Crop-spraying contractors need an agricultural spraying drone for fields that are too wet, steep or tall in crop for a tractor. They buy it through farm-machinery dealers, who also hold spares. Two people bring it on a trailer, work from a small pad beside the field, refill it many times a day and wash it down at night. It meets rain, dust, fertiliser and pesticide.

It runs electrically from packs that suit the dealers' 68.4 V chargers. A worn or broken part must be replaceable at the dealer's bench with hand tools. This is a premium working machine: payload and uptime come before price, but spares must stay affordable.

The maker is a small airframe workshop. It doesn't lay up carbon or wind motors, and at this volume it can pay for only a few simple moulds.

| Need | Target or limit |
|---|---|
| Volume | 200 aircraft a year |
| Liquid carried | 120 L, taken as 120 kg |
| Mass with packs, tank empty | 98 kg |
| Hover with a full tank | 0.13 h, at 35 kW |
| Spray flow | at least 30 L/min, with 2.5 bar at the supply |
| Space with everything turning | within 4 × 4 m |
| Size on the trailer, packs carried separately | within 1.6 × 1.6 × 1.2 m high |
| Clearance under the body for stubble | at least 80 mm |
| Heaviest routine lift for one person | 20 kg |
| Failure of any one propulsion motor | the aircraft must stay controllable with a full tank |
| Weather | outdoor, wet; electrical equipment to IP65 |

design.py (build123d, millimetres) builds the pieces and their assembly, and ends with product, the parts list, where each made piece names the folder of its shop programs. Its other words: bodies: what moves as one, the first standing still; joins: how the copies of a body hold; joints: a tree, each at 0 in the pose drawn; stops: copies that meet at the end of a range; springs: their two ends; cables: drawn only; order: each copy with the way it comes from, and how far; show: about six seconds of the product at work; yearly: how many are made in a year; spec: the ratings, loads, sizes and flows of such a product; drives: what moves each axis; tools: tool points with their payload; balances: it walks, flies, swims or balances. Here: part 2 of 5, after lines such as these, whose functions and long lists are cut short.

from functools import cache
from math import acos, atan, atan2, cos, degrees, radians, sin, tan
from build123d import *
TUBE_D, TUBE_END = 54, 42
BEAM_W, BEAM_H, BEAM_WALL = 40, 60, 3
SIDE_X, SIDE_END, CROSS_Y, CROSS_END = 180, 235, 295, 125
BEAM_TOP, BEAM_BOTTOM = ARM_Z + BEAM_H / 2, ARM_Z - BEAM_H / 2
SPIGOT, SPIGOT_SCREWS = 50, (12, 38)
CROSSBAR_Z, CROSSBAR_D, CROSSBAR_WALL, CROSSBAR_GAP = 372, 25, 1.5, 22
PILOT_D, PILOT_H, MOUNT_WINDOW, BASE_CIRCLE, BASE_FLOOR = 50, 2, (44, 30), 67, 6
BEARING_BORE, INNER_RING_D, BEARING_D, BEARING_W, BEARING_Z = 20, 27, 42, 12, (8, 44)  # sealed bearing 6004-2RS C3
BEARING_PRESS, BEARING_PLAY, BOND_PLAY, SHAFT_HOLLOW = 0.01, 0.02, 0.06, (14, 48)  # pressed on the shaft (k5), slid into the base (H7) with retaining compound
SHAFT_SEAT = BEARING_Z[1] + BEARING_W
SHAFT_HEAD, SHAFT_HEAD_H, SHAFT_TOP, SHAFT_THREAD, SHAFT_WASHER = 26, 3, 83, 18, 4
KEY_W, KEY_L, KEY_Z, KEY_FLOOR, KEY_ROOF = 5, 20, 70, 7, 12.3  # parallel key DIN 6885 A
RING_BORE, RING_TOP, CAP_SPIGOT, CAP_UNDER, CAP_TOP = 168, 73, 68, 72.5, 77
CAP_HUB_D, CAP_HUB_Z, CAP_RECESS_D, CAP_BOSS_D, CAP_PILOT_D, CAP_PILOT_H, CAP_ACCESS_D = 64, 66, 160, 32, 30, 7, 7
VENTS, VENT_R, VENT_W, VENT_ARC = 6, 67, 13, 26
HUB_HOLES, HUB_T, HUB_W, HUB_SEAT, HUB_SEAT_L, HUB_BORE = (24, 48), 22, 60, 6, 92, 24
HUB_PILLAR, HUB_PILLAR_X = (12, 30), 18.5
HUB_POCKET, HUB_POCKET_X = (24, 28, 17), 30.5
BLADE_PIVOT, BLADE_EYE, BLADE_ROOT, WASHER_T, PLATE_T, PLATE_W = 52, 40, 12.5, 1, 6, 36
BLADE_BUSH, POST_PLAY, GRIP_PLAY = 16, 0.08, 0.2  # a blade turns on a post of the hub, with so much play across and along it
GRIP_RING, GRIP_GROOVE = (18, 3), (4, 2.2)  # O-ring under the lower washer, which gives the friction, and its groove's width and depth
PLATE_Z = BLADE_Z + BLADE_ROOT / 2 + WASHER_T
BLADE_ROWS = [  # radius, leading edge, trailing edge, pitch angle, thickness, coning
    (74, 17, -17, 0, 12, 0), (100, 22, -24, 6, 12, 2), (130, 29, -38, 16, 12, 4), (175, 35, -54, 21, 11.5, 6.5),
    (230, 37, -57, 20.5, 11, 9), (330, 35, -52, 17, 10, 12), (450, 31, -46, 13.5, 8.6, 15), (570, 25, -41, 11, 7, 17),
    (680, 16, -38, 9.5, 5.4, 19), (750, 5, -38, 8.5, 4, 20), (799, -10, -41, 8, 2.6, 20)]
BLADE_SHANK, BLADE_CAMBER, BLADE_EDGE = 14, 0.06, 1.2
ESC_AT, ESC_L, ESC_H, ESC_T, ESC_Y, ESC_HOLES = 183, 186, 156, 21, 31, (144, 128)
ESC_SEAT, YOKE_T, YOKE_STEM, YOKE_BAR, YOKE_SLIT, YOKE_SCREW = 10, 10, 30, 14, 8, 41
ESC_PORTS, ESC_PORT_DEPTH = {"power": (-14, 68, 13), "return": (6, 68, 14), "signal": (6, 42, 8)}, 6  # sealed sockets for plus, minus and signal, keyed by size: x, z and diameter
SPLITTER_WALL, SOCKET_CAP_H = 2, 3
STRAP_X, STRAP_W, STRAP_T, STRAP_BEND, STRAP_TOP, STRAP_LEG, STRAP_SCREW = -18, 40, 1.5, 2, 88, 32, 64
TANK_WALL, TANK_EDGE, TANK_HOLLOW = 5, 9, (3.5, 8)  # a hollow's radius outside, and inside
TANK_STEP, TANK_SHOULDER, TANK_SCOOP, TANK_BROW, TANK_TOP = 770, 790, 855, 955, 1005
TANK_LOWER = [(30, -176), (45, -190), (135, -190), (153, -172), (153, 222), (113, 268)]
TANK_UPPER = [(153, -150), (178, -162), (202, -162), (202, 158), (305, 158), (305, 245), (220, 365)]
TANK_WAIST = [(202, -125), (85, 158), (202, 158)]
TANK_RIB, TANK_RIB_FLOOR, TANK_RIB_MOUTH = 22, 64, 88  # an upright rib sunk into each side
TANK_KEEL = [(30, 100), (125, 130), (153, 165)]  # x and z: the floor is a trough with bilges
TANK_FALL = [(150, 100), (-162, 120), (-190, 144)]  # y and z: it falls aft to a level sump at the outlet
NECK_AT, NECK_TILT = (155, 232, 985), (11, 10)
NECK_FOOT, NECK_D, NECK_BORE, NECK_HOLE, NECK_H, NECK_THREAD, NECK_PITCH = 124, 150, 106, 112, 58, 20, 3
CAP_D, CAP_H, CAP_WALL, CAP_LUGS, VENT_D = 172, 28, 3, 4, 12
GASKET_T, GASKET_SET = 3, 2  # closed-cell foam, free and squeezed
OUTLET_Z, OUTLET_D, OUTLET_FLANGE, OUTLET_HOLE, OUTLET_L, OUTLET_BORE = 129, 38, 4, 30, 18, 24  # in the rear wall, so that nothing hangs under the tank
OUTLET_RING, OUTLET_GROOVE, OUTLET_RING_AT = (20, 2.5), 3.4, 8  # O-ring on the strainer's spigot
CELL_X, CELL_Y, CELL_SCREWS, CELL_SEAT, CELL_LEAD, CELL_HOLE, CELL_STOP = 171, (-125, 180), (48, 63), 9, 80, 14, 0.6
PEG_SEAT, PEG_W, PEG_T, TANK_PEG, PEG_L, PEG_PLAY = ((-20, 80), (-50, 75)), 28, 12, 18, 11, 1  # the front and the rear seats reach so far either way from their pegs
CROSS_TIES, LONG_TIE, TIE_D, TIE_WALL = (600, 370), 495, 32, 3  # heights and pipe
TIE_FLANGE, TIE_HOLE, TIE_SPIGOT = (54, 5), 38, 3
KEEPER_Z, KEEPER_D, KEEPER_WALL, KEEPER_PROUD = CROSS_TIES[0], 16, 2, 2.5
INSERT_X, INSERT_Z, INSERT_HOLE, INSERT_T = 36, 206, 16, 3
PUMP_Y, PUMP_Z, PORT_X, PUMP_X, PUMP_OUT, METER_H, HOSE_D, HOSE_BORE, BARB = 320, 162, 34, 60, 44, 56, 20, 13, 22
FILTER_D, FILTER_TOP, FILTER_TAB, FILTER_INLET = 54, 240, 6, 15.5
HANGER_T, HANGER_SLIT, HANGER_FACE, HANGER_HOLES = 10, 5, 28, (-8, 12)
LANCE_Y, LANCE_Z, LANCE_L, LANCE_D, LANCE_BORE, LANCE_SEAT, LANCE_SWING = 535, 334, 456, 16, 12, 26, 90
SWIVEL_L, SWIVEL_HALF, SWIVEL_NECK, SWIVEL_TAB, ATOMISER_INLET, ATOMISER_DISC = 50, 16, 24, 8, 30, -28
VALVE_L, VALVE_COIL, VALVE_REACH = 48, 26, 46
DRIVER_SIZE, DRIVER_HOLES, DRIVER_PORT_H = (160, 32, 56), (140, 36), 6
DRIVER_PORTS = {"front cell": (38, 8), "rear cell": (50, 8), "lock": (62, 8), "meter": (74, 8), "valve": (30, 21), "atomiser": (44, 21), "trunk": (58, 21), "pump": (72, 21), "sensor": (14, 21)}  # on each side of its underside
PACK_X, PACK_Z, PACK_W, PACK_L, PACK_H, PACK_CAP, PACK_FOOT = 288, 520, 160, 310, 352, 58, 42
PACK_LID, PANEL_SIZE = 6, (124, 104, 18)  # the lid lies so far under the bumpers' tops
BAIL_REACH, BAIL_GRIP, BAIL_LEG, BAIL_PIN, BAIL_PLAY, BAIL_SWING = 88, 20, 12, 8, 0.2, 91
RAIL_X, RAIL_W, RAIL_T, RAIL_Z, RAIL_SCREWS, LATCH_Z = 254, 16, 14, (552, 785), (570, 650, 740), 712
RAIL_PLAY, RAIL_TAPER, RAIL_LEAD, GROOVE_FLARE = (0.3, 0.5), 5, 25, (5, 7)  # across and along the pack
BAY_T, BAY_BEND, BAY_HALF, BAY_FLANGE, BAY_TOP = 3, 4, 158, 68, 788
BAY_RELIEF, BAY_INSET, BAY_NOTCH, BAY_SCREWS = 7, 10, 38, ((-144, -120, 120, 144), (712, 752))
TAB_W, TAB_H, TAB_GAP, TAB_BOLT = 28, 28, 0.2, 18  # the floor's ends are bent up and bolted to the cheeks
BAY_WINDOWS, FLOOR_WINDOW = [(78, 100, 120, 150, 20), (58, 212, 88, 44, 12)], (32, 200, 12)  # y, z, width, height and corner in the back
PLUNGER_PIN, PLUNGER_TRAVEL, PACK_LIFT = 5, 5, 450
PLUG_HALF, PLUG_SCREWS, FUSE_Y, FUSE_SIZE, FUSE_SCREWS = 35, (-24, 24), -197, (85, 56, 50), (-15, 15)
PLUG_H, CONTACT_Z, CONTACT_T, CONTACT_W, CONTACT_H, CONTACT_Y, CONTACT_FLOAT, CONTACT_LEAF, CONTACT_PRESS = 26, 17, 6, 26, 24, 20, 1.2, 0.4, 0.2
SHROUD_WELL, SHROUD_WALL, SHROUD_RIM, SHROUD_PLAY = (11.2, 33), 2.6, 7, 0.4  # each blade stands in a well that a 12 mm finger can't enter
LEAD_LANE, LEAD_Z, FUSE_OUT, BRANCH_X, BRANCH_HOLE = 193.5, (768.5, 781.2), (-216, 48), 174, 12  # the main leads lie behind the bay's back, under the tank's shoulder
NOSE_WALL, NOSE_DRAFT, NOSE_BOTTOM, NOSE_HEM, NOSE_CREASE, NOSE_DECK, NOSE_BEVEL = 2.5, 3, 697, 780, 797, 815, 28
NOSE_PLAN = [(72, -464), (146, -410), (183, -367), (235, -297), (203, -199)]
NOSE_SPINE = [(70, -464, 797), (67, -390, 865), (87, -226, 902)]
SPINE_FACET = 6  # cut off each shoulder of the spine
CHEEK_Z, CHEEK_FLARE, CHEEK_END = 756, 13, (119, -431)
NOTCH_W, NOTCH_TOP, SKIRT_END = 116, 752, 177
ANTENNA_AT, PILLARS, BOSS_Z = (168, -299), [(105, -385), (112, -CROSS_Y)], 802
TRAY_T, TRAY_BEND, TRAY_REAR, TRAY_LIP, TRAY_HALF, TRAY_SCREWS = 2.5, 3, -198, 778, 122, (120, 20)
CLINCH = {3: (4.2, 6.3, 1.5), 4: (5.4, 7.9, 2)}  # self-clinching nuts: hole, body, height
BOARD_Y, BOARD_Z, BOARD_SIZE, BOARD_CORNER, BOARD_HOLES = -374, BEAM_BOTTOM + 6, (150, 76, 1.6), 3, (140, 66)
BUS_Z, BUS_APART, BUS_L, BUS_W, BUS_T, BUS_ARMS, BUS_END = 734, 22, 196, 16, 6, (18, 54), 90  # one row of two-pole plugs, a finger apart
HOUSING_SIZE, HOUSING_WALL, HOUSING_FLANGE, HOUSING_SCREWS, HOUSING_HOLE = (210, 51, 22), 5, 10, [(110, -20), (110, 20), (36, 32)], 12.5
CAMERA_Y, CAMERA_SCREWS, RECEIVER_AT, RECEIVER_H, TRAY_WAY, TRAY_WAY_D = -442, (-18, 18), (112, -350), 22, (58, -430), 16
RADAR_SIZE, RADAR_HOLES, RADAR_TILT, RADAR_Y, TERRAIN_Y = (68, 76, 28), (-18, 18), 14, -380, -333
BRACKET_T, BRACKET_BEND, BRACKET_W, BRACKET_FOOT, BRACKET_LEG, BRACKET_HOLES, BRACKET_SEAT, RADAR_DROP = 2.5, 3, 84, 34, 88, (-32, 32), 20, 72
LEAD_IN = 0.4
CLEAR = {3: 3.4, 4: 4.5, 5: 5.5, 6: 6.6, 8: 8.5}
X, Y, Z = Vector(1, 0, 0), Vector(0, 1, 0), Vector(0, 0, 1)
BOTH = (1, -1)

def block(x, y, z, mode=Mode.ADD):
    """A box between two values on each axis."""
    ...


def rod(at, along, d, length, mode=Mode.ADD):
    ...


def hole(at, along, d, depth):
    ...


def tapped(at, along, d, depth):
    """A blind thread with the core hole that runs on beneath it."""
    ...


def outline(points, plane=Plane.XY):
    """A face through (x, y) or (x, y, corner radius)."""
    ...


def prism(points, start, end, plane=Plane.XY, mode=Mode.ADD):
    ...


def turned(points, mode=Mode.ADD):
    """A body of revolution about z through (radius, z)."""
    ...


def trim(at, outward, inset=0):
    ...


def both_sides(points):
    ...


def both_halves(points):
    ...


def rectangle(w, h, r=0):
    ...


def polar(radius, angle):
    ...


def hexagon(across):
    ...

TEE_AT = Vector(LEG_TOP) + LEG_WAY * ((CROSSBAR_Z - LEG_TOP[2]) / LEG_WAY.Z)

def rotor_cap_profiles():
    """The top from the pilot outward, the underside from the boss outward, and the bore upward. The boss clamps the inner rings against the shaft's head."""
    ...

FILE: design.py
@cache
def make_rotor_cap():
    top, under, bore = rotor_cap_profiles()
    with BuildPart() as cap:
        turned([*top, *reversed(under), *bore])
        block((0, KEY_ROOF), (-KEY_W / 2, KEY_W / 2), (SHAFT_SEAT, CAP_TOP + CAP_PILOT_H), Mode.SUBTRACT)
        for side in BOTH:
            hole((side * BASE_CIRCLE / 2, 0, CAP_HUB_Z), Z, CAP_ACCESS_D, CAP_TOP - CAP_HUB_Z)  # a key reaches the base's screws, so that a motor comes off whole
        turned([(CAP_HUB_D / 2, CAP_SPIGOT), (CAP_RECESS_D / 2, CAP_SPIGOT), (CAP_RECESS_D / 2, CAP_UNDER), (CAP_HUB_D / 2, CAP_UNDER)], Mode.SUBTRACT)
        with BuildSketch(Plane.XY.offset(CAP_UNDER)):
            for k in range(VENTS):
                SlotArc(Edge.make_three_point_arc(*[polar(VENT_R, 360 * k / VENTS + a * VENT_ARC / 2 + 30) for a in (-1, 0, 1)]), VENT_W)
        extrude(amount=CAP_TOP - CAP_UNDER, mode=Mode.SUBTRACT)
        for x, y in rectangle(*HUB_HOLES):
            hole((x, y, CAP_HUB_Z), Z, 6, CAP_TOP - CAP_HUB_Z)
    return cap.part


def shaft_profile():
    """The neck is long enough to guide the bell before the magnets pull."""
    neck, seat = BEARING_BORE / 2 - 0.01, (BEARING_BORE + BEARING_PRESS) / 2
    return [(neck - 0.6, SHAFT_TOP), (neck, SHAFT_TOP - 0.6), (neck, SHAFT_SEAT), (seat, SHAFT_SEAT), (seat, BEARING_Z[0]), (SHAFT_HEAD / 2, BEARING_Z[0]), (SHAFT_HEAD / 2, BEARING_Z[0] - SHAFT_HEAD_H)]


KEYWAY = Plane((KEY_FLOOR, 0, KEY_Z), Z, X)


@cache
def make_motor_shaft():
    with BuildPart() as shaft:
        turned([(0, SHAFT_TOP), *shaft_profile(), (0, BEARING_Z[0] - SHAFT_HEAD_H)])
        tapped((0, 0, SHAFT_TOP), -Z, 8, SHAFT_THREAD)
        hole((0, 0, BEARING_Z[0] - SHAFT_HEAD_H), Z, *SHAFT_HOLLOW)
        with BuildSketch(KEYWAY):
            SlotOverall(KEY_L, KEY_W)
        extrude(amount=KEY_W, mode=Mode.SUBTRACT)
    return shaft.part


@cache
def make_key():
    with BuildPart() as key:
        with BuildSketch():
            SlotOverall(KEY_L, KEY_W)
        extrude(amount=KEY_W)
    return key.part


OUTER_SPACER, INNER_SPACER, SPACER_L = (BEARING_D - 0.15, 38), (SHAFT_HEAD, BEARING_BORE + 0.1), BEARING_Z[1] - BEARING_Z[0] - BEARING_W  # outside and bore


@cache
def make_bearing_spacer(outside, bore):
    with BuildPart() as spacer:
        rod((0, 0, 0), Z, outside, SPACER_L)
        hole((0, 0, 0), Z, bore, SPACER_L)
    return spacer.part


@cache
def make_propeller_hub():
    """Two posts carry the blades. They and the two pillars are faced in one cut, and the clamp plate is bolted solid onto all four, so that hub and plate are one closed fork."""
    eye, top, groove = PLATE_W / 2, PLATE_Z - CAP_TOP, GRIP_RING[0] + 2 * GRIP_GROOVE[0]
    with BuildPart() as hub:
        prism(both_sides(both_halves([(HUB_HOLES[0], HUB_W / 2, 10), (BLADE_PIVOT - 10, eye, 12), (HUB_SEAT_L / 2, eye)])), 0, HUB_SEAT)
        prism(rectangle(2 * (BLADE_PIVOT + eye), PLATE_W, eye - 2), HUB_SEAT, HUB_T)
        hole((0, 0, 0), Z, CAP_PILOT_D, CAP_PILOT_H + 0.5)
        hole((0, 0, 0), Z, HUB_BORE, HUB_T)
        for x, y in rectangle(*HUB_HOLES):
            hole((x, y, 0), Z, CLEAR[6], HUB_SEAT)
        for side in BOTH:
            prism([(side * HUB_POCKET_X + x, y, r) for x, y, r in rectangle(*HUB_POCKET[:2], 7.5)], 0, HUB_POCKET[2], mode=Mode.SUBTRACT)
            prism([(side * HUB_PILLAR_X + x, y, r) for x, y, r in rectangle(*HUB_PILLAR, 5.5)], HUB_T, top)
            tapped((side * HUB_PILLAR_X, 0, top), -Z, 6, 12)
            rod((side * BLADE_PIVOT, 0, HUB_T), Z, BLADE_BUSH - POST_PLAY, top - HUB_T)
            with BuildSketch(Plane((side * BLADE_PIVOT, 0, HUB_T))):
                Circle(groove / 2)
                Circle(GRIP_RING[0] / 2, mode=Mode.SUBTRACT)
            extrude(amount=-GRIP_GROOVE[1], mode=Mode.SUBTRACT)
            hole((side * BLADE_PIVOT, 0, 0), Z, 8, HUB_T)
            hole((side * BLADE_PIVOT, 0, HUB_T), Z, CLEAR[8], top)
    return hub.part


@cache
def make_clamp_plate():
    """Closes the fork: it takes half the pull of the blades, and the flap of their roots."""
    with BuildPart() as plate:
        with BuildSketch():
            SlotCenterToCenter(2 * BLADE_PIVOT, PLATE_W)
            Circle(HUB_BORE / 2 - 1, mode=Mode.SUBTRACT)
        extrude(amount=PLATE_T)
        for side in BOTH:
            hole((side * BLADE_PIVOT, 0, 0), Z, CLEAR[8], PLATE_T)
            hole((side * HUB_PILLAR_X, 0, 0), Z, CLEAR[6], PLATE_T)
    return plate.part


def blade_lines(row, hand):
    """Upper face, camber line and lower face of one section, each from the leading to the trailing edge."""
    radius, lead, trail, pitch, thick, rise = row
    lines = [[], [], []]
    for t in (0, 0.03, 0.1, 0.22, 0.38, 0.56, 0.78, 1):
        y = lead + (trail - lead) * t
        middle = rise + y * tan(radians(pitch)) + min(pitch / 16, 1) * BLADE_CAMBER * (lead - trail) * (4 * t * (1 - t) - 0.8)
        half = BLADE_EDGE / 2 + (thick - BLADE_EDGE) * 1.3 * t ** 0.5 * (1 - t)
        for line, side in zip(lines, (1, 0, -1)):
            line.append(Vector(radius - BLADE_PIVOT, hand * y, middle + side * half))
    return lines


def blade_curve(points):
    return Edge.make_spline(points, parameters=list(range(len(points))))


@cache
def make_blade(hand):
    """A carbon shell on a foam core, solid at the root, where the fibres run round a steel bush. hand 1 turns anticlockwise seen from above, -1 clockwise."""
    with BuildPart() as blade:
        sections = []
        for row in BLADE_ROWS:
            upper, _, lower = blade_lines(row, hand)
            sections.append(Face(Wire([blade_curve(upper), Edge.make_line(upper[-1], lower[-1]), blade_curve(lower[::-1]), Edge.make_line(lower[0], upper[0])])))
        loft(sections)
        extrude(sections[0], BLADE_SHANK, dir=-X)
        rod((0, 0, -BLADE_ROOT / 2), Z, BLADE_EYE, BLADE_ROOT)
        hole((0, 0, -BLADE_ROOT), Z, BLADE_BUSH, 2 * BLADE_ROOT)
    return blade.part


@cache
def make_controller():
    """A potted speed controller: its mounting face lies in y = 0. Each socket has a twin at the other edge, so that like poles face each other when the second of a pair is turned over."""
    with BuildPart() as case:
        prism(rectangle(ESC_L, ESC_H, 9), -ESC_T, 0, Plane.XZ)
        chamfer(case.faces().sort_by(Axis.Y)[-1].edges(), 4)
        for z, h in ((-14, 18), (22, 7)):
            block((-45, 45), (ESC_T - 2.5, ESC_T), (z - h / 2, z + h / 2), Mode.SUBTRACT)
        for z in (-48, 48):
            block((-ESC_L / 2, ESC_L / 2), (ESC_T - 1.5, ESC_T), (z - 2, z + 2), Mode.SUBTRACT)
        for x, z in rectangle(*ESC_HOLES):
            hole((x, 0, z), Y, CLEAR[4], ESC_T)
            hole((x, ESC_SEAT, z), Y, 8.5, ESC_T)
        for side in BOTH:
            hole((STRAP_X, ESC_T, side * STRAP_SCREW), -Y, 4, 10)
            for x, z, d in ESC_PORTS.values():
                hole((x, 0, side * z), Y, d, ESC_PORT_DEPTH)
    return case.part


def splitter_stem(port):
    return ESC_PORTS[port][2] + 2 * SPLITTER_WALL


@cache
def make_splitter(port):
    """A moulded tee, shut in between the two controllers of an arm and plugged into both; the arm's lead plugs into its stem, which points along -z."""
    d, reach = ESC_PORTS[port][2], ESC_Y + ESC_PORT_DEPTH
    with BuildPart() as tee:
        rod((0, -reach, 0), Y, d, 2 * reach)
        rod((0, -ESC_Y, 0), Y, d + 2 * SPLITTER_WALL, 2 * ESC_Y)
        rod((0, 0, 0), -Z, d + SPLITTER_WALL, splitter_stem(port))
    return tee.part


@cache
def make_socket_cap(port):
    """Shuts an idle socket of a controller, whose face lies in z = 0."""
    d = ESC_PORTS[port][2]
    with BuildPart() as blank:
        rod((0, 0, 0), -Z, d, ESC_PORT_DEPTH)
        rod((0, 0, 0), Z, d + 2 * SPLITTER_WALL, SOCKET_CAP_H)
    return blank.part


@cache
def make_controller_yoke():
    s, bar, top = YOKE_STEM / 2, ESC_HOLES[1] / 2 - YOKE_BAR / 2, ESC_HOLES[1] / 2 + YOKE_BAR / 2
    with BuildPart() as yoke:
        prism(both_sides(both_halves([(ESC_Y, top, 2), (ESC_Y, bar, 2), (s, bar, 4), (s, 29, 4), (ESC_Y, 12, 4)])), -YOKE_T / 2, YOKE_T / 2)
        hole((0, 0, -YOKE_T), Z, TUBE_D + 0.1, 2 * YOKE_T)
        block((-YOKE_SLIT / 2, YOKE_SLIT / 2), (0, top), (-YOKE_T, YOKE_T), Mode.SUBTRACT)
        prism([(-7, -36, 4), (7, -36, 4), (7, YOKE_T - top, 4), (-7, YOKE_T - top, 4)], -YOKE_T, YOKE_T, mode=Mode.SUBTRACT)
        hole((0, YOKE_SCREW, 0), X, CLEAR[5], s)
        hole((0, YOKE_SCREW, 0), -X, 5, s)
        for side in BOTH:
            for end in BOTH:
                tapped((side * ESC_Y, end * ESC_HOLES[1] / 2, 0), X * -side, 4, 12)
    return yoke.part


@cache
def make_controller_strap():
    w, t = ESC_Y + ESC_T, STRAP_T
    with BuildPart() as strap:
        prism(both_sides([(w + t, -STRAP_LEG), (w + t, 0, STRAP_BEND + t)]) + both_sides([(w, -STRAP_LEG), (w, -t, STRAP_BEND)])[::-1], -STRAP_W / 2, STRAP_W / 2, Plane.YZ)
        hole((0, -2 * w, STRAP_SCREW - STRAP_TOP), Y, 5, 4 * w)
    return strap.part


# ---------------------------------------------------------------- tank

NECK_WAY = Vector(tan(radians(NECK_TILT[0])), tan(radians(NECK_TILT[1])), 1).normalized()
TANK_GROOVE, TANK_SIDE, TANK_REAR, TANK_BOTTOM = TANK_LOWER[0][1], TANK_LOWER[3][0], TANK_LOWER[-1][1], TANK_KEEL[0][1]
RIB_X = TANK_SIDE - TANK_RIB
TIE_ENDS = [*[((side * RIB_X, 0, z), X * side) for z in CROSS_TIES for side in BOTH], ((0, TANK_REAR, LONG_TIE), Y), ((0, TANK_GROOVE, LONG_TIE), -Y)]  # place on the wall, and outward


def sided(v, side):
    v = Vector(v)
    return Vector(side * v.X, v.Y, v.Z)


@cache
def tank_skin(inset):
    """The tank's outside with its edges and hollows rounded, or the same surface so far inside it."""
    front, hollow, rib = TANK_UPPER[2][1], TANK_HOLLOW[inset > 0], both_halves([(TANK_SIDE, -TANK_RIB_MOUTH / 2), (RIB_X, -TANK_RIB_FLOOR / 2)])
    with BuildPart() as upper:
        prism(both_sides(TANK_UPPER), TANK_SHOULDER, TANK_TOP)
        trim((0, front, TANK_BROW), (0, TANK_BROW - TANK_TOP, TANK_UPPER[3][1] - front))
        for side in BOTH:
            trim(sided(NECK_AT, side), sided(NECK_WAY, side))
            prism([(side * x, y) for x, y in TANK_WAIST], TANK_SCOOP, TANK_TOP, mode=Mode.SUBTRACT)
    with BuildPart() as tank:
        prism(both_sides([*TANK_LOWER[:4], *rib, *TANK_LOWER[4:]]), TANK_BOTTOM, TANK_STEP)
        for (x0, z0), (x1, z1) in zip(TANK_KEEL, TANK_KEEL[1:]):
            for side in BOTH:
                trim((side * x0, 0, z0), (side * (z1 - z0), 0, x0 - x1))
        for (y0, z0), (y1, z1) in zip(TANK_FALL, TANK_FALL[1:]):
            trim((0, y0, z0), (0, z0 - z1, y1 - y0))
        prism(both_sides([TANK_UPPER[0], *TANK_LOWER[4:]]), TANK_STEP, TANK_SHOULDER)
        add(upper.part)
        offset(amount=-TANK_EDGE, kind=Kind.INTERSECTION)
        offset(amount=TANK_EDGE - inset + hollow)
        offset(amount=-hollow)
    return tank.part


@cache
def make_tank():
    with BuildPart() as tank:
        add(tank_skin(0))
        add(tank_skin(TANK_WALL), mode=Mode.SUBTRACT)
        for side in BOTH:
            hole(sided(Vector(NECK_AT) + NECK_WAY, side), -sided(NECK_WAY, side), NECK_HOLE, TANK_WALL + 2)
            hole((side * INSERT_X, TANK_REAR, INSERT_Z), -Y, INSERT_HOLE, TANK_WALL + 1)
        hole((0, TANK_REAR, OUTLET_Z), -Y, OUTLET_HOLE, TANK_WALL + 1)
        for end, outward in TIE_ENDS:
            hole(end, -outward, TIE_HOLE, TANK_WALL + 1)
    return tank.part


def cross_tube(d, wall, half):
    with BuildPart() as tube:
        rod((-half, 0, 0), X, d, 2 * half)
        hole((-half, 0, 0), X, d - 2 * wall, 2 * half)
    return tube.part


CROSS_TIE_HALF, LONG_TIE_HALF = RIB_X + TIE_FLANGE[1], (TANK_REAR - TANK_GROOVE) / 2 + TIE_FLANGE[1]
KEEPER_HALF = SIDE_X + BEAM_W / 2 + BAY_T + KEEPER_PROUD


@cache
def make_tank_tie(half):
    """Holds two facing walls together."""
    return cross_tube(TIE_D, TIE_WALL, half)


def tie_flange_profiles():
    """Outside and bore, both from the inner end; z = 0 lies on the wall."""
    (rim, thick), spigot, bore = TIE_FLANGE, TIE_HOLE / 2 - 0.2, TIE_D / 2
    return [(spigot, -TIE_SPIGOT), (spigot, 0), (rim / 2, 0), (rim / 2, thick)], [(bore + 2 * LEAD_IN, -TIE_SPIGOT), (bore, 2 * LEAD_IN - TIE_SPIGOT), (bore, thick)]


@cache
def make_tie_flange():
    """Welded round the end of a tie, it bears on the outside of the wall; the weld to the wall only seals."""
    outside, bore = tie_flange_profiles()
    with BuildPart() as flange:
        turned([*outside, *reversed(bore)])
    return flange.part


@cache
def make_tank_keeper():
    """Runs from bay to bay through the upper tie without touching it: the tank is weighed freely, but can rise less than half its pegs' length."""
    return cross_tube(KEEPER_D, KEEPER_WALL, KEEPER_HALF)


@cache
def make_keeper_collar():
    with BuildPart() as collar:
        rod((0, 0, 0), Z, 30, 11)
        hole((0, 0, 0), Z, KEEPER_D, 11)
    return collar.part


@cache
def make_tank_peg(start, end):
    """A long seat, welded under the shoulder in a jig, spreads the load into the walls; it rests on a load cell, and its pin stands in the cell's cup."""
    with BuildPart() as peg:
        prism([(x, y + (start + end) / 2, r) for x, y, r in rectangle(PEG_W, end - start, 10)], -PEG_T, 0)
        rod((0, 0, -PEG_T), -Z, TANK_PEG, PEG_L)
    return peg.part


@cache
def make_tank_insert():
    r = INSERT_HOLE / 2 - 0.2
    with BuildPart() as insert:
        turned([(0, -14), (r, -14), (r, 0), (12, 0), (12, INSERT_T), (0, INSERT_T)])
        hole((0, 0, INSERT_T), -Z, 6, 13)
    return insert.part


def neck_profiles():
    """Outside and bore, both from the top down."""
    step = NECK_H - NECK_THREAD
    outside = [(NECK_D / 2 - 2, NECK_H), (NECK_D / 2, NECK_H - 2), (NECK_D / 2, step - 8), (NECK_FOOT / 2, 4), (NECK_FOOT / 2, 0), (NECK_HOLE / 2 - 0.2, 0), (NECK_HOLE / 2 - 0.2, -3)]
    return outside, [(NECK_D / 2 - 7, NECK_H), (NECK_D / 2 - 7, step - 12), (NECK_BORE / 2, 0), (NECK_BORE / 2, -3)]


@cache
def make_filler_neck():
    outside, bore = neck_profiles()
    with BuildPart() as neck:
        turned([*outside, *reversed(bore)])
    return neck.part


def cap_skirt_gap():
    """Between the threaded skirt and the outer one, as (radius, z)."""
    r, low = NECK_D / 2 + CAP_WALL, CAP_WALL + 4 - CAP_H
    return [(r, low), (CAP_D / 2 - CAP_WALL + 0.5, low), (CAP_D / 2 - CAP_WALL, 0), (r + 0.4, 0)]


def cap_body(hollow=True):
    """z = 0 is the face that presses the gasket."""
    r, rim, low, w = NECK_D / 2, CAP_D / 2, CAP_WALL + 4 - CAP_H, CAP_WALL
    with BuildPart() as cap:
        turned([(0, low), (rim, low), (rim - 0.5, w, 2.5), (0, w)])
        with PolarLocations(0, CAP_LUGS, start_angle=180 / CAP_LUGS):
            add(loft([outline([(rim - 2, -t), (out, -t), (out, t), (rim - 2, t)], Plane.XY.offset(z)) for z, out, t in ((low, rim + 4, 1.8), (0, rim + 3, 1.4))], mode=Mode.PRIVATE))
        turned([(22, w), (22.2, w + 4), (24, w + 4), (24.2, w)])
        with PolarLocations(0, 4):
            add(loft([outline([(23, -t), (out, -t), (out, t), (23, t)], Plane.XY.offset(z)) for z, out, t in ((w, r - 2, 1.1), (w + 4, r - 6, 0.9))], mode=Mode.PRIVATE))
        if hollow:
            turned(cap_skirt_gap(), Mode.SUBTRACT)
            hole((0, 0, 0), -Z, NECK_D, CAP_H)
            hole((0, 0, 0), Z, VENT_D, w)
    return cap.part


@cache
def make_filler_cap():
    return cap_body()


@cache
def make_cap_gasket():
    with BuildPart() as gasket:
        rod((0, 0, 0), Z, NECK_D - 1, GASKET_T)
        hole((0, 0, 0), Z, NECK_D - 20, GASKET_T)
    return gasket.part


@cache
def make_cap_vent():
    with BuildPart() as vent:
        turned([(0, 3.5), (8, 3.5), (9, 2.5), (9, 0), (6, 0), (6, -CAP_WALL), (6.4, -CAP_WALL), (5.5, -CAP_WALL - 3), (0, -CAP_WALL - 3)])
    return vent.part


def outlet_profiles():
    """Outside from the inner end, and bore from the mouth; z = 0 lies on the wall."""
    spigot, bore, end = OUTLET_HOLE / 2 - 0.2, OUTLET_BORE / 2, OUTLET_FLANGE - OUTLET_L
    return [(spigot, end), (spigot, 0), (OUTLET_D / 2, 0), (OUTLET_D / 2, OUTLET_FLANGE)], [(bore + 0.8, OUTLET_FLANGE), (bore, OUTLET_FLANGE - 2.5), (bore, end)]


@cache
def make_outlet_boss():
    """The socket for the strainer's spigot. It lies inside the tank, which must pass down through the frame."""
    outside, bore = outlet_profiles()
    with BuildPart() as boss:
        turned([*outside, *bore])
    return boss.part


@cache
def make_load_cell():
    """The cup for the tank's peg is over the origin, the bar runs along +y; in a hard landing the stop under the cup comes down on the beam."""
    top = TANK_SHOULDER - PEG_T - BEAM_TOP
    with BuildPart() as cell:
        block((-12, 12), (0, 70), (2, top - 2))
        block((-12, 12), (40, 70), (0, 2))
        rod((0, 0, 2), Z, 28, top - 2)
        rod((0, 0, CELL_STOP), Z, 20, 2)
        hole((0, 0, top), -Z, TANK_PEG + 2 * PEG_PLAY, PEG_L + 1)
        turned([(0, top - 2), (TANK_PEG / 2 + PEG_PLAY, top - 2), (TANK_PEG / 2 + PEG_PLAY + 1.5, top), (0, top)], Mode.SUBTRACT)
        for y in (24, 30):
            hole((-12, y, top / 2), X, 7, 24)
        for y in CELL_SCREWS:
            hole((0, y, 0), Z, CLEAR[5], top)
            hole((0, y, CELL_SEAT), Z, 9.5, top)
    return cell.part



FILTER_Y, OUTLET_MOUTH = TANK_REAR + INSERT_T, TANK_REAR + OUTLET_FLANGE
METER_TOP = PUMP_Z + PUMP_OUT + METER_H
LANCE_ENDS = (SWIVEL_L - LANCE_SEAT, LANCE_L - ATOMISER_INLET - VALVE_L)


def barb(at, along):
    rod(at, along, HOSE_BORE, BARB - 6)
    with Locations(Plane(Vector(at) + along * (BARB - 6), z_dir=along)):
        Cone(HOSE_BORE / 2 + 0.7, HOSE_BORE / 2 - 0.3, 6, align=(Align.CENTER, Align.CENTER, Align.MIN))


@cache
def make_filter():
    """An upright strainer between the two pumps, hung on the tank's rear wall and plugged into its outlet; no part of it is as low as the tank's keel."""
    r, low, top, wall, hung = FILTER_D / 2, OUTLET_Z - PUMP_Z, FILTER_TOP - PUMP_Z, FILTER_Y - PUMP_Y, INSERT_Z - PUMP_Z
    mouth, groove = OUTLET_MOUTH - PUMP_Y, OUTLET_MOUTH - PUMP_Y - OUTLET_RING_AT
    with BuildPart() as body:
        rod((0, 0, low - 15), Z, FILTER_D, top - low + 5)
        prism([(*p, 5) for p in hexagon(FILTER_D + 6)], top - 10, top)  # the lid, through which the mesh comes out
        rod((-PORT_X, 0, 0), X, 38, 2 * PORT_X)
        rod((0, PORT_X, low), -Y, 27, PORT_X - mouth - 1)
        rod((0, 0, low), -Y, OUTLET_BORE - 0.2, -groove - OUTLET_GROOVE / 2)
        rod((0, 0, low), -Y, OUTLET_RING[0], -groove + OUTLET_GROOVE)
        rod((0, groove - OUTLET_GROOVE / 2, low), -Y, OUTLET_BORE - 0.2, 3)
        rod((0, 0, 0), Y, 20, PORT_X)
        block((-8, 8), (wall, 0), (hung - 24, hung + 8))
        prism([(x, z + hung - 6, c) for x, z, c in rectangle(2 * INSERT_X + 24, 36, 6)], -wall - FILTER_TAB, -wall, Plane.XZ)
        hole((0, 0, low - 11), Z, 2 * r - 8, top - low - 3)
        hole((-PORT_X, 0, 0), X, 26, 2 * PORT_X)
        hole((0, 0, low), -Y, FILTER_INLET, PUMP_Y - TANK_REAR + OUTLET_L)
        hole((0, 0, low), Y, 20, PORT_X)
        hole((0, 0, 0), Y, 12, PORT_X)
        for side in BOTH:
            hole((side * INSERT_X, wall, hung), Y, CLEAR[6], FILTER_TAB)
    return body.part


@cache
def make_drain_cock():
    """Shut; it screws in along -y."""
    with BuildPart() as cock:
        rod((0, -9, 0), Y, 20, 9)
        rod((0, 0, 0), Y, 26, 34)
        barb((0, 34, 0), Y)
        rod((0, 17, 0), Z, 12, 20)
        prism([(x, y + 17, r) for x, y, r in rectangle(40, 8, 3)], 18, 28)
        hole((0, -9, 0), Y, 10, 18)
        hole((0, 25, 0), Y, 10, 9 + BARB)
    return cock.part


@cache
def make_level_sensor():
    with BuildPart() as sensor:
        turned([(0, -15), (3, -12), (6, -12), (6, 0), (9, 0), (9, 14), (0, 14)])
    return sensor.part


@cache
def make_pump():
    """Volute and motor along +x from the filter's port; the outlet is turned upright before the union nut is tightened."""
    eye = PUMP_X - PORT_X
    with BuildPart() as pump:
        rod((-10, 0, 0), X, 26, 10)
        prism(hexagon(41), 0, 11, Plane.YZ)
        rod((11, 0, 0), X, 70, 30)
        rod((41, 0, 0), X, 56, 62)
        for x in range(50, 100, 8):
            rod((x, 0, 0), X, 62, 3)
        rod((eye, 0, 0), Z, 26, PUMP_OUT)
        hole((-10, 0, 0), X, 18, 26)
        hole((16, 0, 0), X, 62, 20)
        hole((36, 0, 0), X, 26, 40)
        hole((eye, 0, PUMP_OUT), -Z, 20, 10)
        hole((eye, 0, 0), Z, 13, PUMP_OUT)
    return pump.part


@cache
def make_impeller():
    with BuildPart() as impeller:
        rod((32, 0, 0), X, 52, 3)
        rod((35, 0, 0), X, 25.8, 40.9)
        with BuildSketch(Plane.YZ.offset(18)):
            with PolarLocations(17, 6):
                Rectangle(16, 2, rotation=25)
        extrude(amount=14)
    return impeller.part


@cache
def make_flow_meter():
    with BuildPart() as meter:
        rod((0, 0, 0), -Z, 20, 9)
        rod((0, 0, 0), Z, 26, METER_H)
        prism(rectangle(36, 36, 6), 8, METER_H - 8)
        barb((0, 0, METER_H), Z)
        hole((0, 0, -9), Z, 10, METER_H + BARB + 9)
    return meter.part


@cache
def make_valve():
    """Shuts when the current is off, so that the tank can't drain through the atomiser; its union nipple screws in along +x."""
    with BuildPart() as valve:
        rod((0, 0, 0), X, 20, 9)
        prism(hexagon(27), -8, 0, Plane.YZ)
        rod((0, 0, 0), -X, 26, VALVE_L + LANCE_SEAT)
        prism([(x - VALVE_COIL, y, r) for x, y, r in rectangle(28, 28, 6)], 0, VALVE_REACH)
        hole((9, 0, 0), -X, 10, VALVE_L + 9)
        hole((-VALVE_L, 0, 0), -X, LANCE_D + 0.1, LANCE_SEAT)
    return valve.part


HOSE_PATH = [(0, PUMP_Y, METER_TOP), (0, PUMP_Y, LANCE_Z), (0, LANCE_Y - SWIVEL_L, LANCE_Z)]


@cache
def make_hose():
    with BuildPart() as hose:
        with BuildLine() as line:
            FilletPolyline(*HOSE_PATH, radius=48)
        with BuildSketch(Plane(HOSE_PATH[0])):
            Circle(HOSE_D / 2)
            Circle(HOSE_BORE / 2, mode=Mode.SUBTRACT)
        sweep(path=line.wire())
    return hose.part


@cache
def make_hose_clip(d):
    with BuildPart() as clip:
        rod((0, 0, 0), Z, d + 1.6, 7)
        block((-3, 3), (0, d / 2 + 3.5), (0, 7))
        hole((0, 0, 0), Z, d, 7)
    return clip.part


@cache
def make_lance_swivel(side):
    """The fixed half of a lance's joint, about y: the liquid passes through its pivot, and two lugs stop the lance upright and level."""
    w, neck, hanger, high = SWIVEL_HALF, SWIVEL_NECK / 2, TEE_AT.Y + HANGER_FACE - 6 - LANCE_Y, CROSSBAR_Z - LANCE_Z
    top, low = high + HANGER_HOLES[1] + 7, high + HANGER_HOLES[0] - 8
    with BuildPart() as swivel:
        prism(rectangle(50, 50, 5), w, w + 5, Plane.XZ)
        rod((0, -SWIVEL_L, 0), Y, 28, SWIVEL_L - w)
        rod((0, -w, 0), Y, 16, 2 * w)
        rod((0, w, 0), Y, 24, 3)
        barb((0, -SWIVEL_L, 0), -Y)
        block((-side * neck, -side * (neck + 8)), (-w, 6), (18, 25))
        block((side * 18, side * 25), (-w, 6), (-neck - 8, -neck))
        prism([(hanger - 6, top, 3), (hanger + 6, top, 3), (-w - 5, 14), (-w - 5, 0), (-SWIVEL_L, 0), (-SWIVEL_L, 15), (hanger - 6, low, 3)], side * HANGER_T / 2, side * (HANGER_T / 2 + SWIVEL_TAB), Plane.YZ)
        hole((0, 5, 0), -Y, 10, SWIVEL_L + BARB + 5)
        for port in (Z, X * side):
            hole((0, 0, 0), port, 8, w)
        for z in HANGER_HOLES:
            hole((0, hanger, high + z), X * side, CLEAR[4], HANGER_T + SWIVEL_TAB)
    return swivel.part

@cache
def make_lance_knuckle():
    """The turning half: x runs along the lance."""
    w, neck = SWIVEL_HALF - 0.1, SWIVEL_NECK / 2
    with BuildPart() as knuckle:
        rod((0, -w, 0), Y, 34, 2 * w)
        block((0, SWIVEL_L), (-neck, neck), (-neck, neck))
        rod((38, 0, neck), Z, 10, 5)  # the button that frees the lock
        hole((0, -w, 0), Y, 16.1, 2 * w)
        hole((0, 0, 0), X, 10, SWIVEL_L)
        hole((LANCE_ENDS[0], 0, 0), X, LANCE_D + 0.1, LANCE_SEAT)
    return knuckle.part


@cache
def make_lance():
    with BuildPart() as lance:
        rod((LANCE_ENDS[0], 0, 0), X, LANCE_D, LANCE_ENDS[1] - LANCE_ENDS[0])
        hole((0, 0, 0), X, LANCE_BORE, LANCE_L)
    return lance.part


ATOMISER_LEAD = (-26, 19, 32)


@cache
def make_atomiser():
    """Motor and feed of a spinning disc nozzle; the lance feeds it along +x at z = 0."""
    x, y, z = ATOMISER_LEAD
    with BuildPart() as atomiser:
        turned([(0, 56), (19, 56), (24, 51), (24, 16), (20, 12), (20, -12), (14, ATOMISER_DISC + 8), (0, ATOMISER_DISC + 8)])
        block((x, 0), (-y - 5, y + 5), (z - 7, z + 7))
        rod((-ATOMISER_INLET, 0, 0), X, 26, 22)
        hole((-ATOMISER_INLET, 0, 0), X, 20, 10)
        hole((-ATOMISER_INLET, 0, 0), X, 10, 25)
        hole((-9, 0, 0), -Z, 8, 30)
        hole((0, 0, ATOMISER_DISC), Z, 6, 70)
    return atomiser.part


@cache
def make_atomiser_disc():
    with BuildPart() as disc:
        turned([(0, ATOMISER_DISC + 69.9), (2.97, ATOMISER_DISC + 69.9), (2.97, ATOMISER_DISC), (20, ATOMISER_DISC), (42, ATOMISER_DISC + 2), (42, ATOMISER_DISC), (18, ATOMISER_DISC - 4), (0, ATOMISER_DISC - 4)])
        with PolarLocations(29, 18):
            with Locations((0, 0, ATOMISER_DISC + 2)):
                Box(22, 1.2, 4)
    return disc.part


@cache
def make_atomiser_hanger():
    """x runs aft from the crossbar, y is upright."""
    with BuildPart() as hanger:
        prism([(HANGER_FACE, -16, 2), (HANGER_FACE, 20, 2), (-12, 20, 6), (-18, 12, 2), (-31, 12, 2), (-31, -12, 2), (-18, -12, 2), (-12, -18, 6), (8, -18)], -HANGER_T / 2, HANGER_T / 2)
        hole((0, 0, -HANGER_T), Z, CROSSBAR_D + 0.02, 2 * HANGER_T)
        block((-31, 0), (-HANGER_SLIT / 2, HANGER_SLIT / 2), (-HANGER_T, HANGER_T), Mode.SUBTRACT)
        hole((-24.5, 0, 0), Y, CLEAR[4], 12)
        hole((-24.5, 0, 0), -Y, 4, 12)
        for y in HANGER_HOLES:
            hole((HANGER_FACE - 6, y, -HANGER_T), Z, 4, 2 * HANGER_T)
    return hanger.part


@cache
def make_spray_driver():
    """All its sockets are underneath."""
    w, d, h = DRIVER_SIZE
    with BuildPart() as driver:
        prism(rectangle(w, h, 2), 6 - d, 0, Plane.XZ)
        for x in range(-54, 55, 9):
            block((x - 1, x + 1), (0, d), (4 - h / 2, h / 2 - 4))
        for x, y in both_sides(list(DRIVER_PORTS.values())):
            rod((x, y, -h / 2), -Z, 8 if y < d / 2 else 9.5, DRIVER_PORT_H)
        for x, z in rectangle(*DRIVER_HOLES):
            hole((x, 0, z), Y, CLEAR[4], d)
            hole((x, 4, z), Y, 9, d)
    return driver.part


# ---------------------------------------------------------------- batteries: -x of a pack faces the frame

PACK_BACK, PACK_SIDE, PACK_END = -PACK_W / 2, PACK_W / 2 - 4, PACK_L / 2 - 4
PLUG_TOP, CONTACT_X, LID_Z = BEAM_TOP + CONTACT_Z - PACK_Z, PACK_BACK + 12, PACK_H - PACK_LID
SHROUD_HALF, SHROUD_H = CONTACT_Y + SHROUD_WELL[1] / 2 + SHROUD_WALL, CONTACT_H + SHROUD_RIM


def pack_cuts():
    """Grooves for the rails, the hole for the latch and the recess for the connector. The grooves flare at the foot, where their floor is the ramp that pushes the latch back."""
    x, half, floor = RAIL_X - PACK_X, RAIL_W / 2 + RAIL_PLAY[0], BAY_HALF - RAIL_T - RAIL_PLAY[1]
    for end in BOTH:
        mouth = lambda z, w, deep: outline([(x - half - w, end * (floor - deep)), (x + half + w, end * (floor - deep)), (x + half + w, end * PACK_L), (x - half - w, end * PACK_L)], Plane.XY.offset(z))
        loft([mouth(0, *GROOVE_FLARE), mouth(RAIL_LEAD, 0, 0), mouth(RAIL_Z[1] - PACK_Z + 5, 0, 0)], ruled=True, mode=Mode.SUBTRACT)
        hole((x, end * BAY_HALF, LATCH_Z - PACK_Z), Y * -end, PLUNGER_PIN + 1.5, RAIL_T + 8)
    block((PACK_BACK, PACK_BACK + 24), (-SHROUD_HALF - 4, SHROUD_HALF + 4), (0, PLUG_TOP + SHROUD_H + 1), Mode.SUBTRACT)


PACK_BAND, PACK_POST, PACK_RIBS, PACK_RIB_PITCH = 18, 18, 9, 29
PACK_VENTS, PACK_VENT_PITCH, PACK_VENT = 12, 18, (3, 11)  # a column of slots pressed into each rib
PACK_SCREWS = [(Vector(x, side * y, PACK_H - PACK_CAP - PACK_BAND / 2), out) for side in BOTH for x, y, out in ((PACK_SIDE, 55, X), (0, PACK_END, Y * side))]


def bumpers(z0, z1):
    for x in BOTH:
        for y in BOTH:
            prism([(x * (PACK_W / 2 - 22) + a, y * (PACK_L / 2 - 24) + b, r) for a, b, r in rectangle(44, 48, 12)], z0, z1)


def pack_posts(mode):
    """The posts at the outer corners, between which the heat plate lies."""
    x, y = PACK_SIDE - PACK_POST, PACK_END - PACK_POST
    for end in BOTH:
        prism([(x, end * y), (PACK_SIDE + 2, end * y), (PACK_SIDE + 2, end * (PACK_END + 2), 10), (x, end * (PACK_END + 2))], PACK_FOOT, PACK_H - PACK_CAP, mode=mode)


@cache
def make_battery_case():
    with BuildPart() as case:
        prism(rectangle(2 * PACK_SIDE, 2 * PACK_END, 10), PACK_FOOT, PACK_H - PACK_CAP)
        block((PACK_SIDE - 3, PACK_SIDE), (-PACK_END, PACK_END), (PACK_FOOT, PACK_H - PACK_CAP - PACK_BAND), Mode.SUBTRACT)
        pack_posts(Mode.SUBTRACT)
        for p, out in PACK_SCREWS:
            hole(p, -out, 4, 10)
        pack_cuts()
        for side in BOTH:  # a nose round the jaws of each pole, which goes down into the connector's well
            plan = lambda w, long: [(CONTACT_X + x, side * CONTACT_Y + y) for x, y in rectangle(w, long)]
            prism(plan(*[size - 2 * SHROUD_PLAY for size in SHROUD_WELL]), PLUG_TOP + 1, PLUG_TOP + SHROUD_H + 1)
            prism(plan(CONTACT_T + 2 * CONTACT_FLOAT, CONTACT_W + 4), PLUG_TOP, PLUG_TOP + CONTACT_H + 1, mode=Mode.SUBTRACT)
    return case.part


@cache
def make_battery_heat_plate():
    high = PACK_H - PACK_CAP - PACK_BAND - PACK_FOOT
    with BuildPart() as plate:
        block((PACK_SIDE - 3, PACK_SIDE - 1), (PACK_POST - PACK_END, PACK_END - PACK_POST), (PACK_FOOT, PACK_FOOT + high))
        with Locations((PACK_SIDE, 0, PACK_FOOT + high / 2)):
            with GridLocations(0, PACK_RIB_PITCH, 1, PACK_RIBS):
                Box(2, PACK_RIB_PITCH - 3, high)
            with GridLocations(0, PACK_RIB_PITCH, 1, PACK_RIBS):
                with Locations(*[(1, 0, PACK_VENT_PITCH * (k - (PACK_VENTS - 1) / 2)) for k in range(PACK_VENTS)]):
                    Box(3, *PACK_VENT, mode=Mode.SUBTRACT)
        pack_posts(Mode.ADD)
    return plate.part


@cache
def make_battery_cap():
    low = PACK_H - PACK_CAP
    with BuildPart() as cap:
        prism(rectangle(2 * PACK_SIDE, 2 * PACK_END, 10), low, LID_Z)
        bumpers(low, PACK_H)
        chamfer(cap.edges().group_by(Axis.Z)[-1], 4)
        for end in BOTH:
            block((-26, 26), (end * (PACK_END - 30), end * PACK_L / 2), (low + 6, PACK_H - 2))
        block((PACK_SIDE - 3, PACK_SIDE), (-100, 100), (low, low + 16), Mode.SUBTRACT)
    return cap.part


BAIL_Z, BAIL_HALF = LID_Z + BAIL_GRIP / 2, PANEL_SIZE[0] / 2


@cache
def make_battery_panel():
    """Carries the power button, and the bail's axle over the pack's centre of mass; its rear face stops the raised bail."""
    w, long, high = PANEL_SIZE
    back, lug = -BAIL_LEG / 2 - BAIL_PLAY, BAIL_HALF - BAIL_LEG - BAIL_PLAY
    with BuildPart() as panel:
        prism([(w / 2, back), (-w / 2, back), (-w / 2, -long, 14), (w / 2, -long, 14)], LID_Z, LID_Z + high)
        chamfer([e for e in panel.edges().group_by(Axis.Z)[-1] if e.center().Y < back - 1], 3)
        prism([(back, LID_Z), (10, LID_Z), (10, LID_Z + high, 6), (back, LID_Z + high)], -lug, lug, Plane.YZ)
        hole((-w, 0, BAIL_Z), X, BAIL_PIN + BAIL_PLAY, 2 * w)
        rod((0, -60, LID_Z + high), Z, 18, 2)  # power button
    return panel.part


@cache
def make_battery_handle():
    """A bail that folds flat; x is its axle, and the grip lies at +y."""
    r = BAIL_LEG / 2
    with BuildPart() as handle:
        rod((-BAIL_HALF, 0, 0), X, BAIL_PIN, 2 * BAIL_HALF)
        rod((-BAIL_HALF, BAIL_REACH, 0), X, BAIL_GRIP, 2 * BAIL_HALF)
        for side in BOTH:
            with BuildSketch(Plane.YZ.offset(side * BAIL_HALF)):
                SlotCenterPoint((BAIL_REACH / 2, 0), (BAIL_REACH, 0), 2 * r)
            extrude(amount=-side * BAIL_LEG)
    return handle.part


@cache
def make_battery_foot():
    with BuildPart() as foot:
        prism(rectangle(2 * PACK_SIDE, 2 * PACK_END, 10), 3, PACK_FOOT)
        bumpers(0, PACK_FOOT)
        chamfer(foot.edges().group_by(Axis.Z)[0], 2.5)
        pack_cuts()
    return foot.part


@cache
def make_battery_contact():
    """The sprung jaws of one pole, in the slot over the connector; they press on both faces of its blade."""
    wall, nip, top, t = CONTACT_T / 2 + CONTACT_FLOAT, CONTACT_T / 2 - CONTACT_PRESS, CONTACT_H + 1, CONTACT_LEAF
    outside, inside = [(wall, top), (wall, 17), (nip + t, 11), (nip + t, 8), (wall, 1)], [(wall - t, top - t), (wall - t, 17), (nip, 11), (nip, 8), (wall - t, 1)]
    with BuildPart() as contact:
        prism([*[(-x, z) for x, z in outside[::-1]], *outside, *inside[::-1], *[(-x, z) for x, z in inside]], -CONTACT_W / 2, CONTACT_W / 2, Plane.XZ)
    return contact.part


@cache
def make_battery_bay():
    """x = 0 lies on the beam, z = 0 is the floor that the pack stands on. The back rises past the main leads to the tank's shoulder, and keeps the pack off them."""
    t, r, top, half, tab = BAY_T, BAY_BEND, BAY_TOP - PACK_Z, BAY_HALF, BAY_HALF + BAY_T + TAB_GAP
    with BuildPart() as bay:
        prism([(BAY_FLANGE, half + t), (0, half + t, r + t), (0, -half - t, r + t), (BAY_FLANGE, -half - t), (BAY_FLANGE, -half), (t, -half, r), (t, half, r), (BAY_FLANGE, half)], BAY_RELIEF, top)
        prism([(0, BAY_RELIEF), (0, -t, r + t), (BAY_FLANGE, -t), (BAY_FLANGE, 0), (t, 0, r), (t, BAY_RELIEF)], BAY_INSET - half, half - BAY_INSET, Plane.XZ)
        prism(both_sides([(tab + t, TAB_H), (tab + t, -t, r + t)]) + both_sides([(tab, TAB_H), (tab, 0, r)])[::-1], BAY_FLANGE - TAB_W, BAY_FLANGE, Plane.YZ)
        block((0, t), (-BAY_NOTCH, BAY_NOTCH), (BEAM_TOP - 1 - PACK_Z, top), Mode.SUBTRACT)
        for middle, height, *size in both_sides(BAY_WINDOWS):
            prism([(middle + y, height + z, c) for y, z, c in rectangle(*size)], 0, t, Plane.YZ, Mode.SUBTRACT)
        prism([(x + (BAY_FLANGE + t) / 2, y, c) for x, y, c in rectangle(*FLOOR_WINDOW)], -t, 0, mode=Mode.SUBTRACT)
        hole((0, 0, KEEPER_Z - PACK_Z), X, KEEPER_D + 0.4, t)
        for y in BAY_SCREWS[0]:
            for z in BAY_SCREWS[1]:
                hole((0, y, z - PACK_Z), X, CLEAR[5], t)
        for z, d in [*[(z - PACK_Z, 5) for z in RAIL_SCREWS], (LATCH_Z - PACK_Z, 11), (TAB_BOLT, CLEAR[5])]:
            hole((RAIL_X - SIDE_X - BEAM_W / 2, -2 * half, z), Y, d, 4 * half)
    return bay.part


@cache
def make_battery_rail():
    low, top = RAIL_Z
    with BuildPart() as rail:
        prism(both_sides([(RAIL_W / 2, 0), (RAIL_W / 2, top - low - RAIL_LEAD), (RAIL_W / 2 - RAIL_TAPER, top - low)]), 0, RAIL_T, Plane.XZ)
        trim((0, -RAIL_T, top - low - RAIL_LEAD), (0, -RAIL_LEAD, RAIL_TAPER))
        for z, d in [*[(z, 4) for z in RAIL_SCREWS], (LATCH_Z, 10)]:
            hole((0, 0, z - low), -Y, d, RAIL_T)
    return rail.part


@cache
def make_latch_body():
    with BuildPart() as body:
        rod((0, 0, 0), -Z, 10, BAY_T + RAIL_T)
        prism([polar(7.5, 60 * k) for k in range(6)], 0, 6)
        hole((0, 0, 6), -Z, PLUNGER_PIN + 0.06, 30)
    return body.part


@cache
def make_latch_plunger():
    r, tip = PLUNGER_PIN / 2, -BAY_T - RAIL_T - PLUNGER_TRAVEL
    with BuildPart() as plunger:
        turned([(0, tip), (r - 0.4, tip), (r, tip + 0.4), (r, 6.3), (6.5, 6.3), (6.5, 12), (10.5, 18), (10.5, 26.3, 4), (0, 26.3)])
    return plunger.part


@cache
def make_battery_connector():
    """Each blade stands deep in a drained well of its own. Shroud and blades float on the base, so that the rails alone locate the pack."""
    x, t, tip, rim = PACK_X + CONTACT_X - SIDE_X, CONTACT_T / 2, CONTACT_Z + CONTACT_H, CONTACT_Z + SHROUD_H
    w = SHROUD_WELL[0] / 2 + SHROUD_WALL
    with BuildPart() as plug:
        prism([(-16, 0), (x, 0), (x, PLUG_H), (6, PLUG_H), (0, PLUG_H - 6), (-16, PLUG_H - 6)], -PLUG_HALF, PLUG_HALF, Plane.XZ)
        block((x - w, x + w), (-SHROUD_HALF, SHROUD_HALF), (0, rim))
        for y in (-CONTACT_Y, CONTACT_Y):
            well = lambda z, more: outline([(x + a, y + b) for a, b in rectangle(*[size + 2 * more for size in SHROUD_WELL])], Plane.XY.offset(z))
            loft([well(CONTACT_Z, 0), well(rim - 2, 0), well(rim, 0.6)], ruled=True, mode=Mode.SUBTRACT)
            prism([(x + a, z) for a, z in both_sides([(t, CONTACT_Z), (t, tip - 7), (t - 2, tip)])], y - CONTACT_W / 2, y + CONTACT_W / 2, Plane.XZ)
            for end in BOTH:
                hole((x, y + end * (CONTACT_W + SHROUD_WELL[1]) / 4, 0), Z, 2.5, CONTACT_Z)
        for y in PLUG_SCREWS:
            hole((0, y, 0), Z, CLEAR[5], PLUG_H)
            hole((0, y, 14), Z, 9.5, PLUG_H)
    return plug.part


@cache
def make_fuse_box():
    w, d, h = FUSE_SIZE
    with BuildPart() as box:
        prism([(x + w / 2 - 15, y, r) for x, y, r in rectangle(w, d, 5)], 0, h)
        chamfer(box.edges().group_by(Axis.Z)[-1], 2)
        rod((BRANCH_X - SIDE_X, 0, 0), -Z, BRANCH_HOLE - 0.2, BEAM_WALL)  # the gland of the 25 A branch, which leads down into the beam
        for y in FUSE_SCREWS:
            hole((0, y, 0), Z, CLEAR[5], h)
            hole((0, y, 14), Z, 9.5, h)
    return box.part


# ---------------------------------------------------------------- nose

def leaning(a, b, angle):
    """The outward normal of a face over the edge a to b that leans in by that angle."""
    out = Vector(b[1] - a[1], a[0] - b[0]).normalized()
    return out * cos(radians(angle)) + Z * sin(radians(angle))


def facets(planes, inset):
    """The convex body behind planes (point, outward normal) and their mirror images."""
    with BuildPart() as body:
        block((-300, 300), (-520, -150), (NOSE_BOTTOM - inset, 950))
        for at, outward in planes:
            for side in BOTH[: 1 + (abs(Vector(outward).X) > 1e-6)]:
                trim(sided(at, side), sided(outward, side), inset)
    return body.part


@cache
def nose_skin(inset):
    rim = [(0, NOSE_PLAN[0][1]), *NOSE_PLAN, (0, NOSE_PLAN[-1][1])]
    skirt = [((*a, NOSE_CREASE), leaning(a, b, NOSE_DRAFT)) for a, b in zip(rim, rim[1:])]
    slope = degrees(atan(NOSE_BEVEL / (NOSE_DECK - NOSE_CREASE)))
    bevels = [((*a, NOSE_CREASE), leaning(a, b, slope)) for a, b in zip(rim[:-1], rim[1:-1])]
    tip, brow, crest = map(Vector, NOSE_SPINE)
    roof, flank = X.cross(crest - brow).normalized(), (crest - brow).cross(Vector(-1, 0, 4)).normalized()
    shoulder = (roof + flank + X.cross(brow - tip).normalized()).normalized()
    spine = [skirt[0], skirt[1], skirt[-1], (tip, X.cross(brow - tip)), (brow, roof), (crest, (0, 4, 1)), (crest, flank), (brow - shoulder * SPINE_FACET, shoulder)]
    cheek_at = Vector(*NOSE_PLAN[0], CHEEK_Z) + leaning(*NOSE_PLAN[:2], 0) * (NOSE_CREASE - CHEEK_Z) * tan(radians(NOSE_DRAFT))
    cheek = [skirt[0], (cheek_at, leaning(*NOSE_PLAN[:2], CHEEK_FLARE)), ((*CHEEK_END, CHEEK_Z), (1, -0.35, 0.3)), ((0, 0, NOSE_CREASE - 10), Z), ((0, -390, 0), Y)]
    with BuildPart() as skin:
        add([facets(planes, inset) for planes in ([*skirt, *bevels, ((0, 0, NOSE_DECK), Z)], spine, cheek)])
    return skin.part


@cache
def make_nose_cover():
    low, corner = NOSE_BOTTOM - 1, (SIDE_X - 18, FUSE_Y - FUSE_SIZE[1] / 2 - 2)
    with BuildPart() as cover:
        add(nose_skin(0))
        add(nose_skin(NOSE_WALL), mode=Mode.SUBTRACT)
        prism(both_sides([(NOTCH_W / 2, low), (NOTCH_W / 2 - 5, NOTCH_TOP, 14)]), 440, 500, Plane.XZ, Mode.SUBTRACT)
        block((-SKIRT_END, SKIRT_END), (-300, -150), (low, NOSE_HEM), Mode.SUBTRACT)
        for side in BOTH:
            prism([(side * (SKIRT_END - 5), low), (side * 300, low), (side * 300, NOSE_HEM), (side * SKIRT_END, NOSE_HEM)], 150, 450, Plane.XZ, Mode.SUBTRACT)
            loft([outline([(side * (corner[0] - d), corner[1] - d), (side * 300, corner[1] - d), (side * 300, -150), (side * (corner[0] - d), -150)], Plane.XY.offset(z))
                  for z, d in ((NOSE_HEM - 1, 2), (NOSE_DECK + 1, 0))], mode=Mode.SUBTRACT)
            hole((side * ANTENNA_AT[0], ANTENNA_AT[1], NOSE_DECK), -Z, 12.5, NOSE_WALL)
            for x, y in PILLARS:
                with Locations((side * x, y, BOSS_Z)):
                    Cone(4.1, 4.3, NOSE_DECK - NOSE_WALL - BOSS_Z, align=(Align.CENTER, Align.CENTER, Align.MIN))
                    Cone(2.4, 2.25, NOSE_DECK - BOSS_Z, align=(Align.CENTER, Align.CENTER, Align.MIN), mode=Mode.SUBTRACT)
    return cover.part


TRAY_PLAN = [(TRAY_HALF, TRAY_REAR - TRAY_BEND - TRAY_T), (TRAY_HALF, -322, 4), (158, -335, 6), (170, -372, 6), (141, -406, 6), (68, -459, 6)]
TRAY_NUTS = {  # by thread: x, y, and 1 for a nut on top or -1 for one underneath
    3: [*[(x, BOARD_Y + y, -1) for x, y in rectangle(*BOARD_HOLES)], *[(RECEIVER_AT[0] + s * 22, RECEIVER_AT[1], -1) for s in BOTH]],
    4: [*[(x, RADAR_Y - BRACKET_SEAT, 1) for x in BRACKET_HOLES], *[(s * PILLARS[0][0], PILLARS[0][1], -1) for s in BOTH]]}
TRAY_HOLES = [  # x, y, diameter
    *[(x, y - CROSS_Y, CLEAR[5]) for x, y in rectangle(*TRAY_SCREWS)], *[(s * (CROSS_END - d), -CROSS_Y, 13) for s in BOTH for d in SPIGOT_SCREWS],
    *[(x, CAMERA_Y, CLEAR[4]) for x in CAMERA_SCREWS], *[(x, TERRAIN_Y, CLEAR[4]) for x in RADAR_HOLES], (*TRAY_WAY, TRAY_WAY_D),
    *[(x, y, CLINCH[d][0]) for d, nuts in TRAY_NUTS.items() for x, y, _ in nuts]]


@cache
def make_nose_tray():
    """z = 0 is its underside."""
    t, r, top = TRAY_T, TRAY_BEND, TRAY_LIP - BEAM_BOTTOM + TRAY_T
    with BuildPart() as tray:
        prism(both_sides(TRAY_PLAN), 0, t)
        prism([(TRAY_REAR - 10, 0), (TRAY_REAR, 0, r + t), (TRAY_REAR, top), (TRAY_REAR - t, top), (TRAY_REAR - t, t, r), (TRAY_REAR - 10, t)], -TRAY_HALF, TRAY_HALF, Plane.YZ)
        for x, y, d in TRAY_HOLES:
            hole((x, y, 0), Z, d, t)
        for x, z in both_sides(HOUSING_SCREWS):
            hole((x, TRAY_REAR, BUS_Z + z - BEAM_BOTTOM + t), -Y, CLEAR[4], t)
    return tray.part


@cache
def make_radar_bracket():
    """Its foot lies under z = 0 and runs along -y; the leg hangs from the origin, leaning forward."""
    t, r, lean = BRACKET_T, BRACKET_BEND, radians(RADAR_TILT)
    down, front = Vector(-sin(lean), -cos(lean)), Vector(-cos(lean), sin(lean))
    inner = Vector(-t * tan(radians(45) + lean / 2), -t)
    with BuildPart() as bracket:
        prism([(-BRACKET_FOOT, 0), (0, 0, r + t), tuple(down * BRACKET_LEG)[:2], tuple(down * BRACKET_LEG + front * t)[:2], (inner.X, inner.Y, r), (-BRACKET_FOOT, -t)], -BRACKET_W / 2, BRACKET_W / 2, Plane.YZ)
        for x in BRACKET_HOLES:
            hole((x, -BRACKET_SEAT, 0), -Z, CLEAR[4], t)
        for x in RADAR_HOLES:
            hole((x, down.X * RADAR_DROP, down.Y * RADAR_DROP), (0, front.X, front.Y), CLEAR[4], t)
    return bracket.part


@cache
def make_radar():
    """Its back lies in z = 0, it looks along +z."""
    w, h, d = RADAR_SIZE
    with BuildPart() as radar:
        prism(rectangle(w, h, 7), 0, d)
        chamfer(radar.edges().group_by(Axis.Z)[-1], 3)
        prism(rectangle(w + 6, h + 4, 9), 0, 9)
        for x in RADAR_HOLES:
            hole((x, 0, 0), Z, 4, 9)
    return radar.part
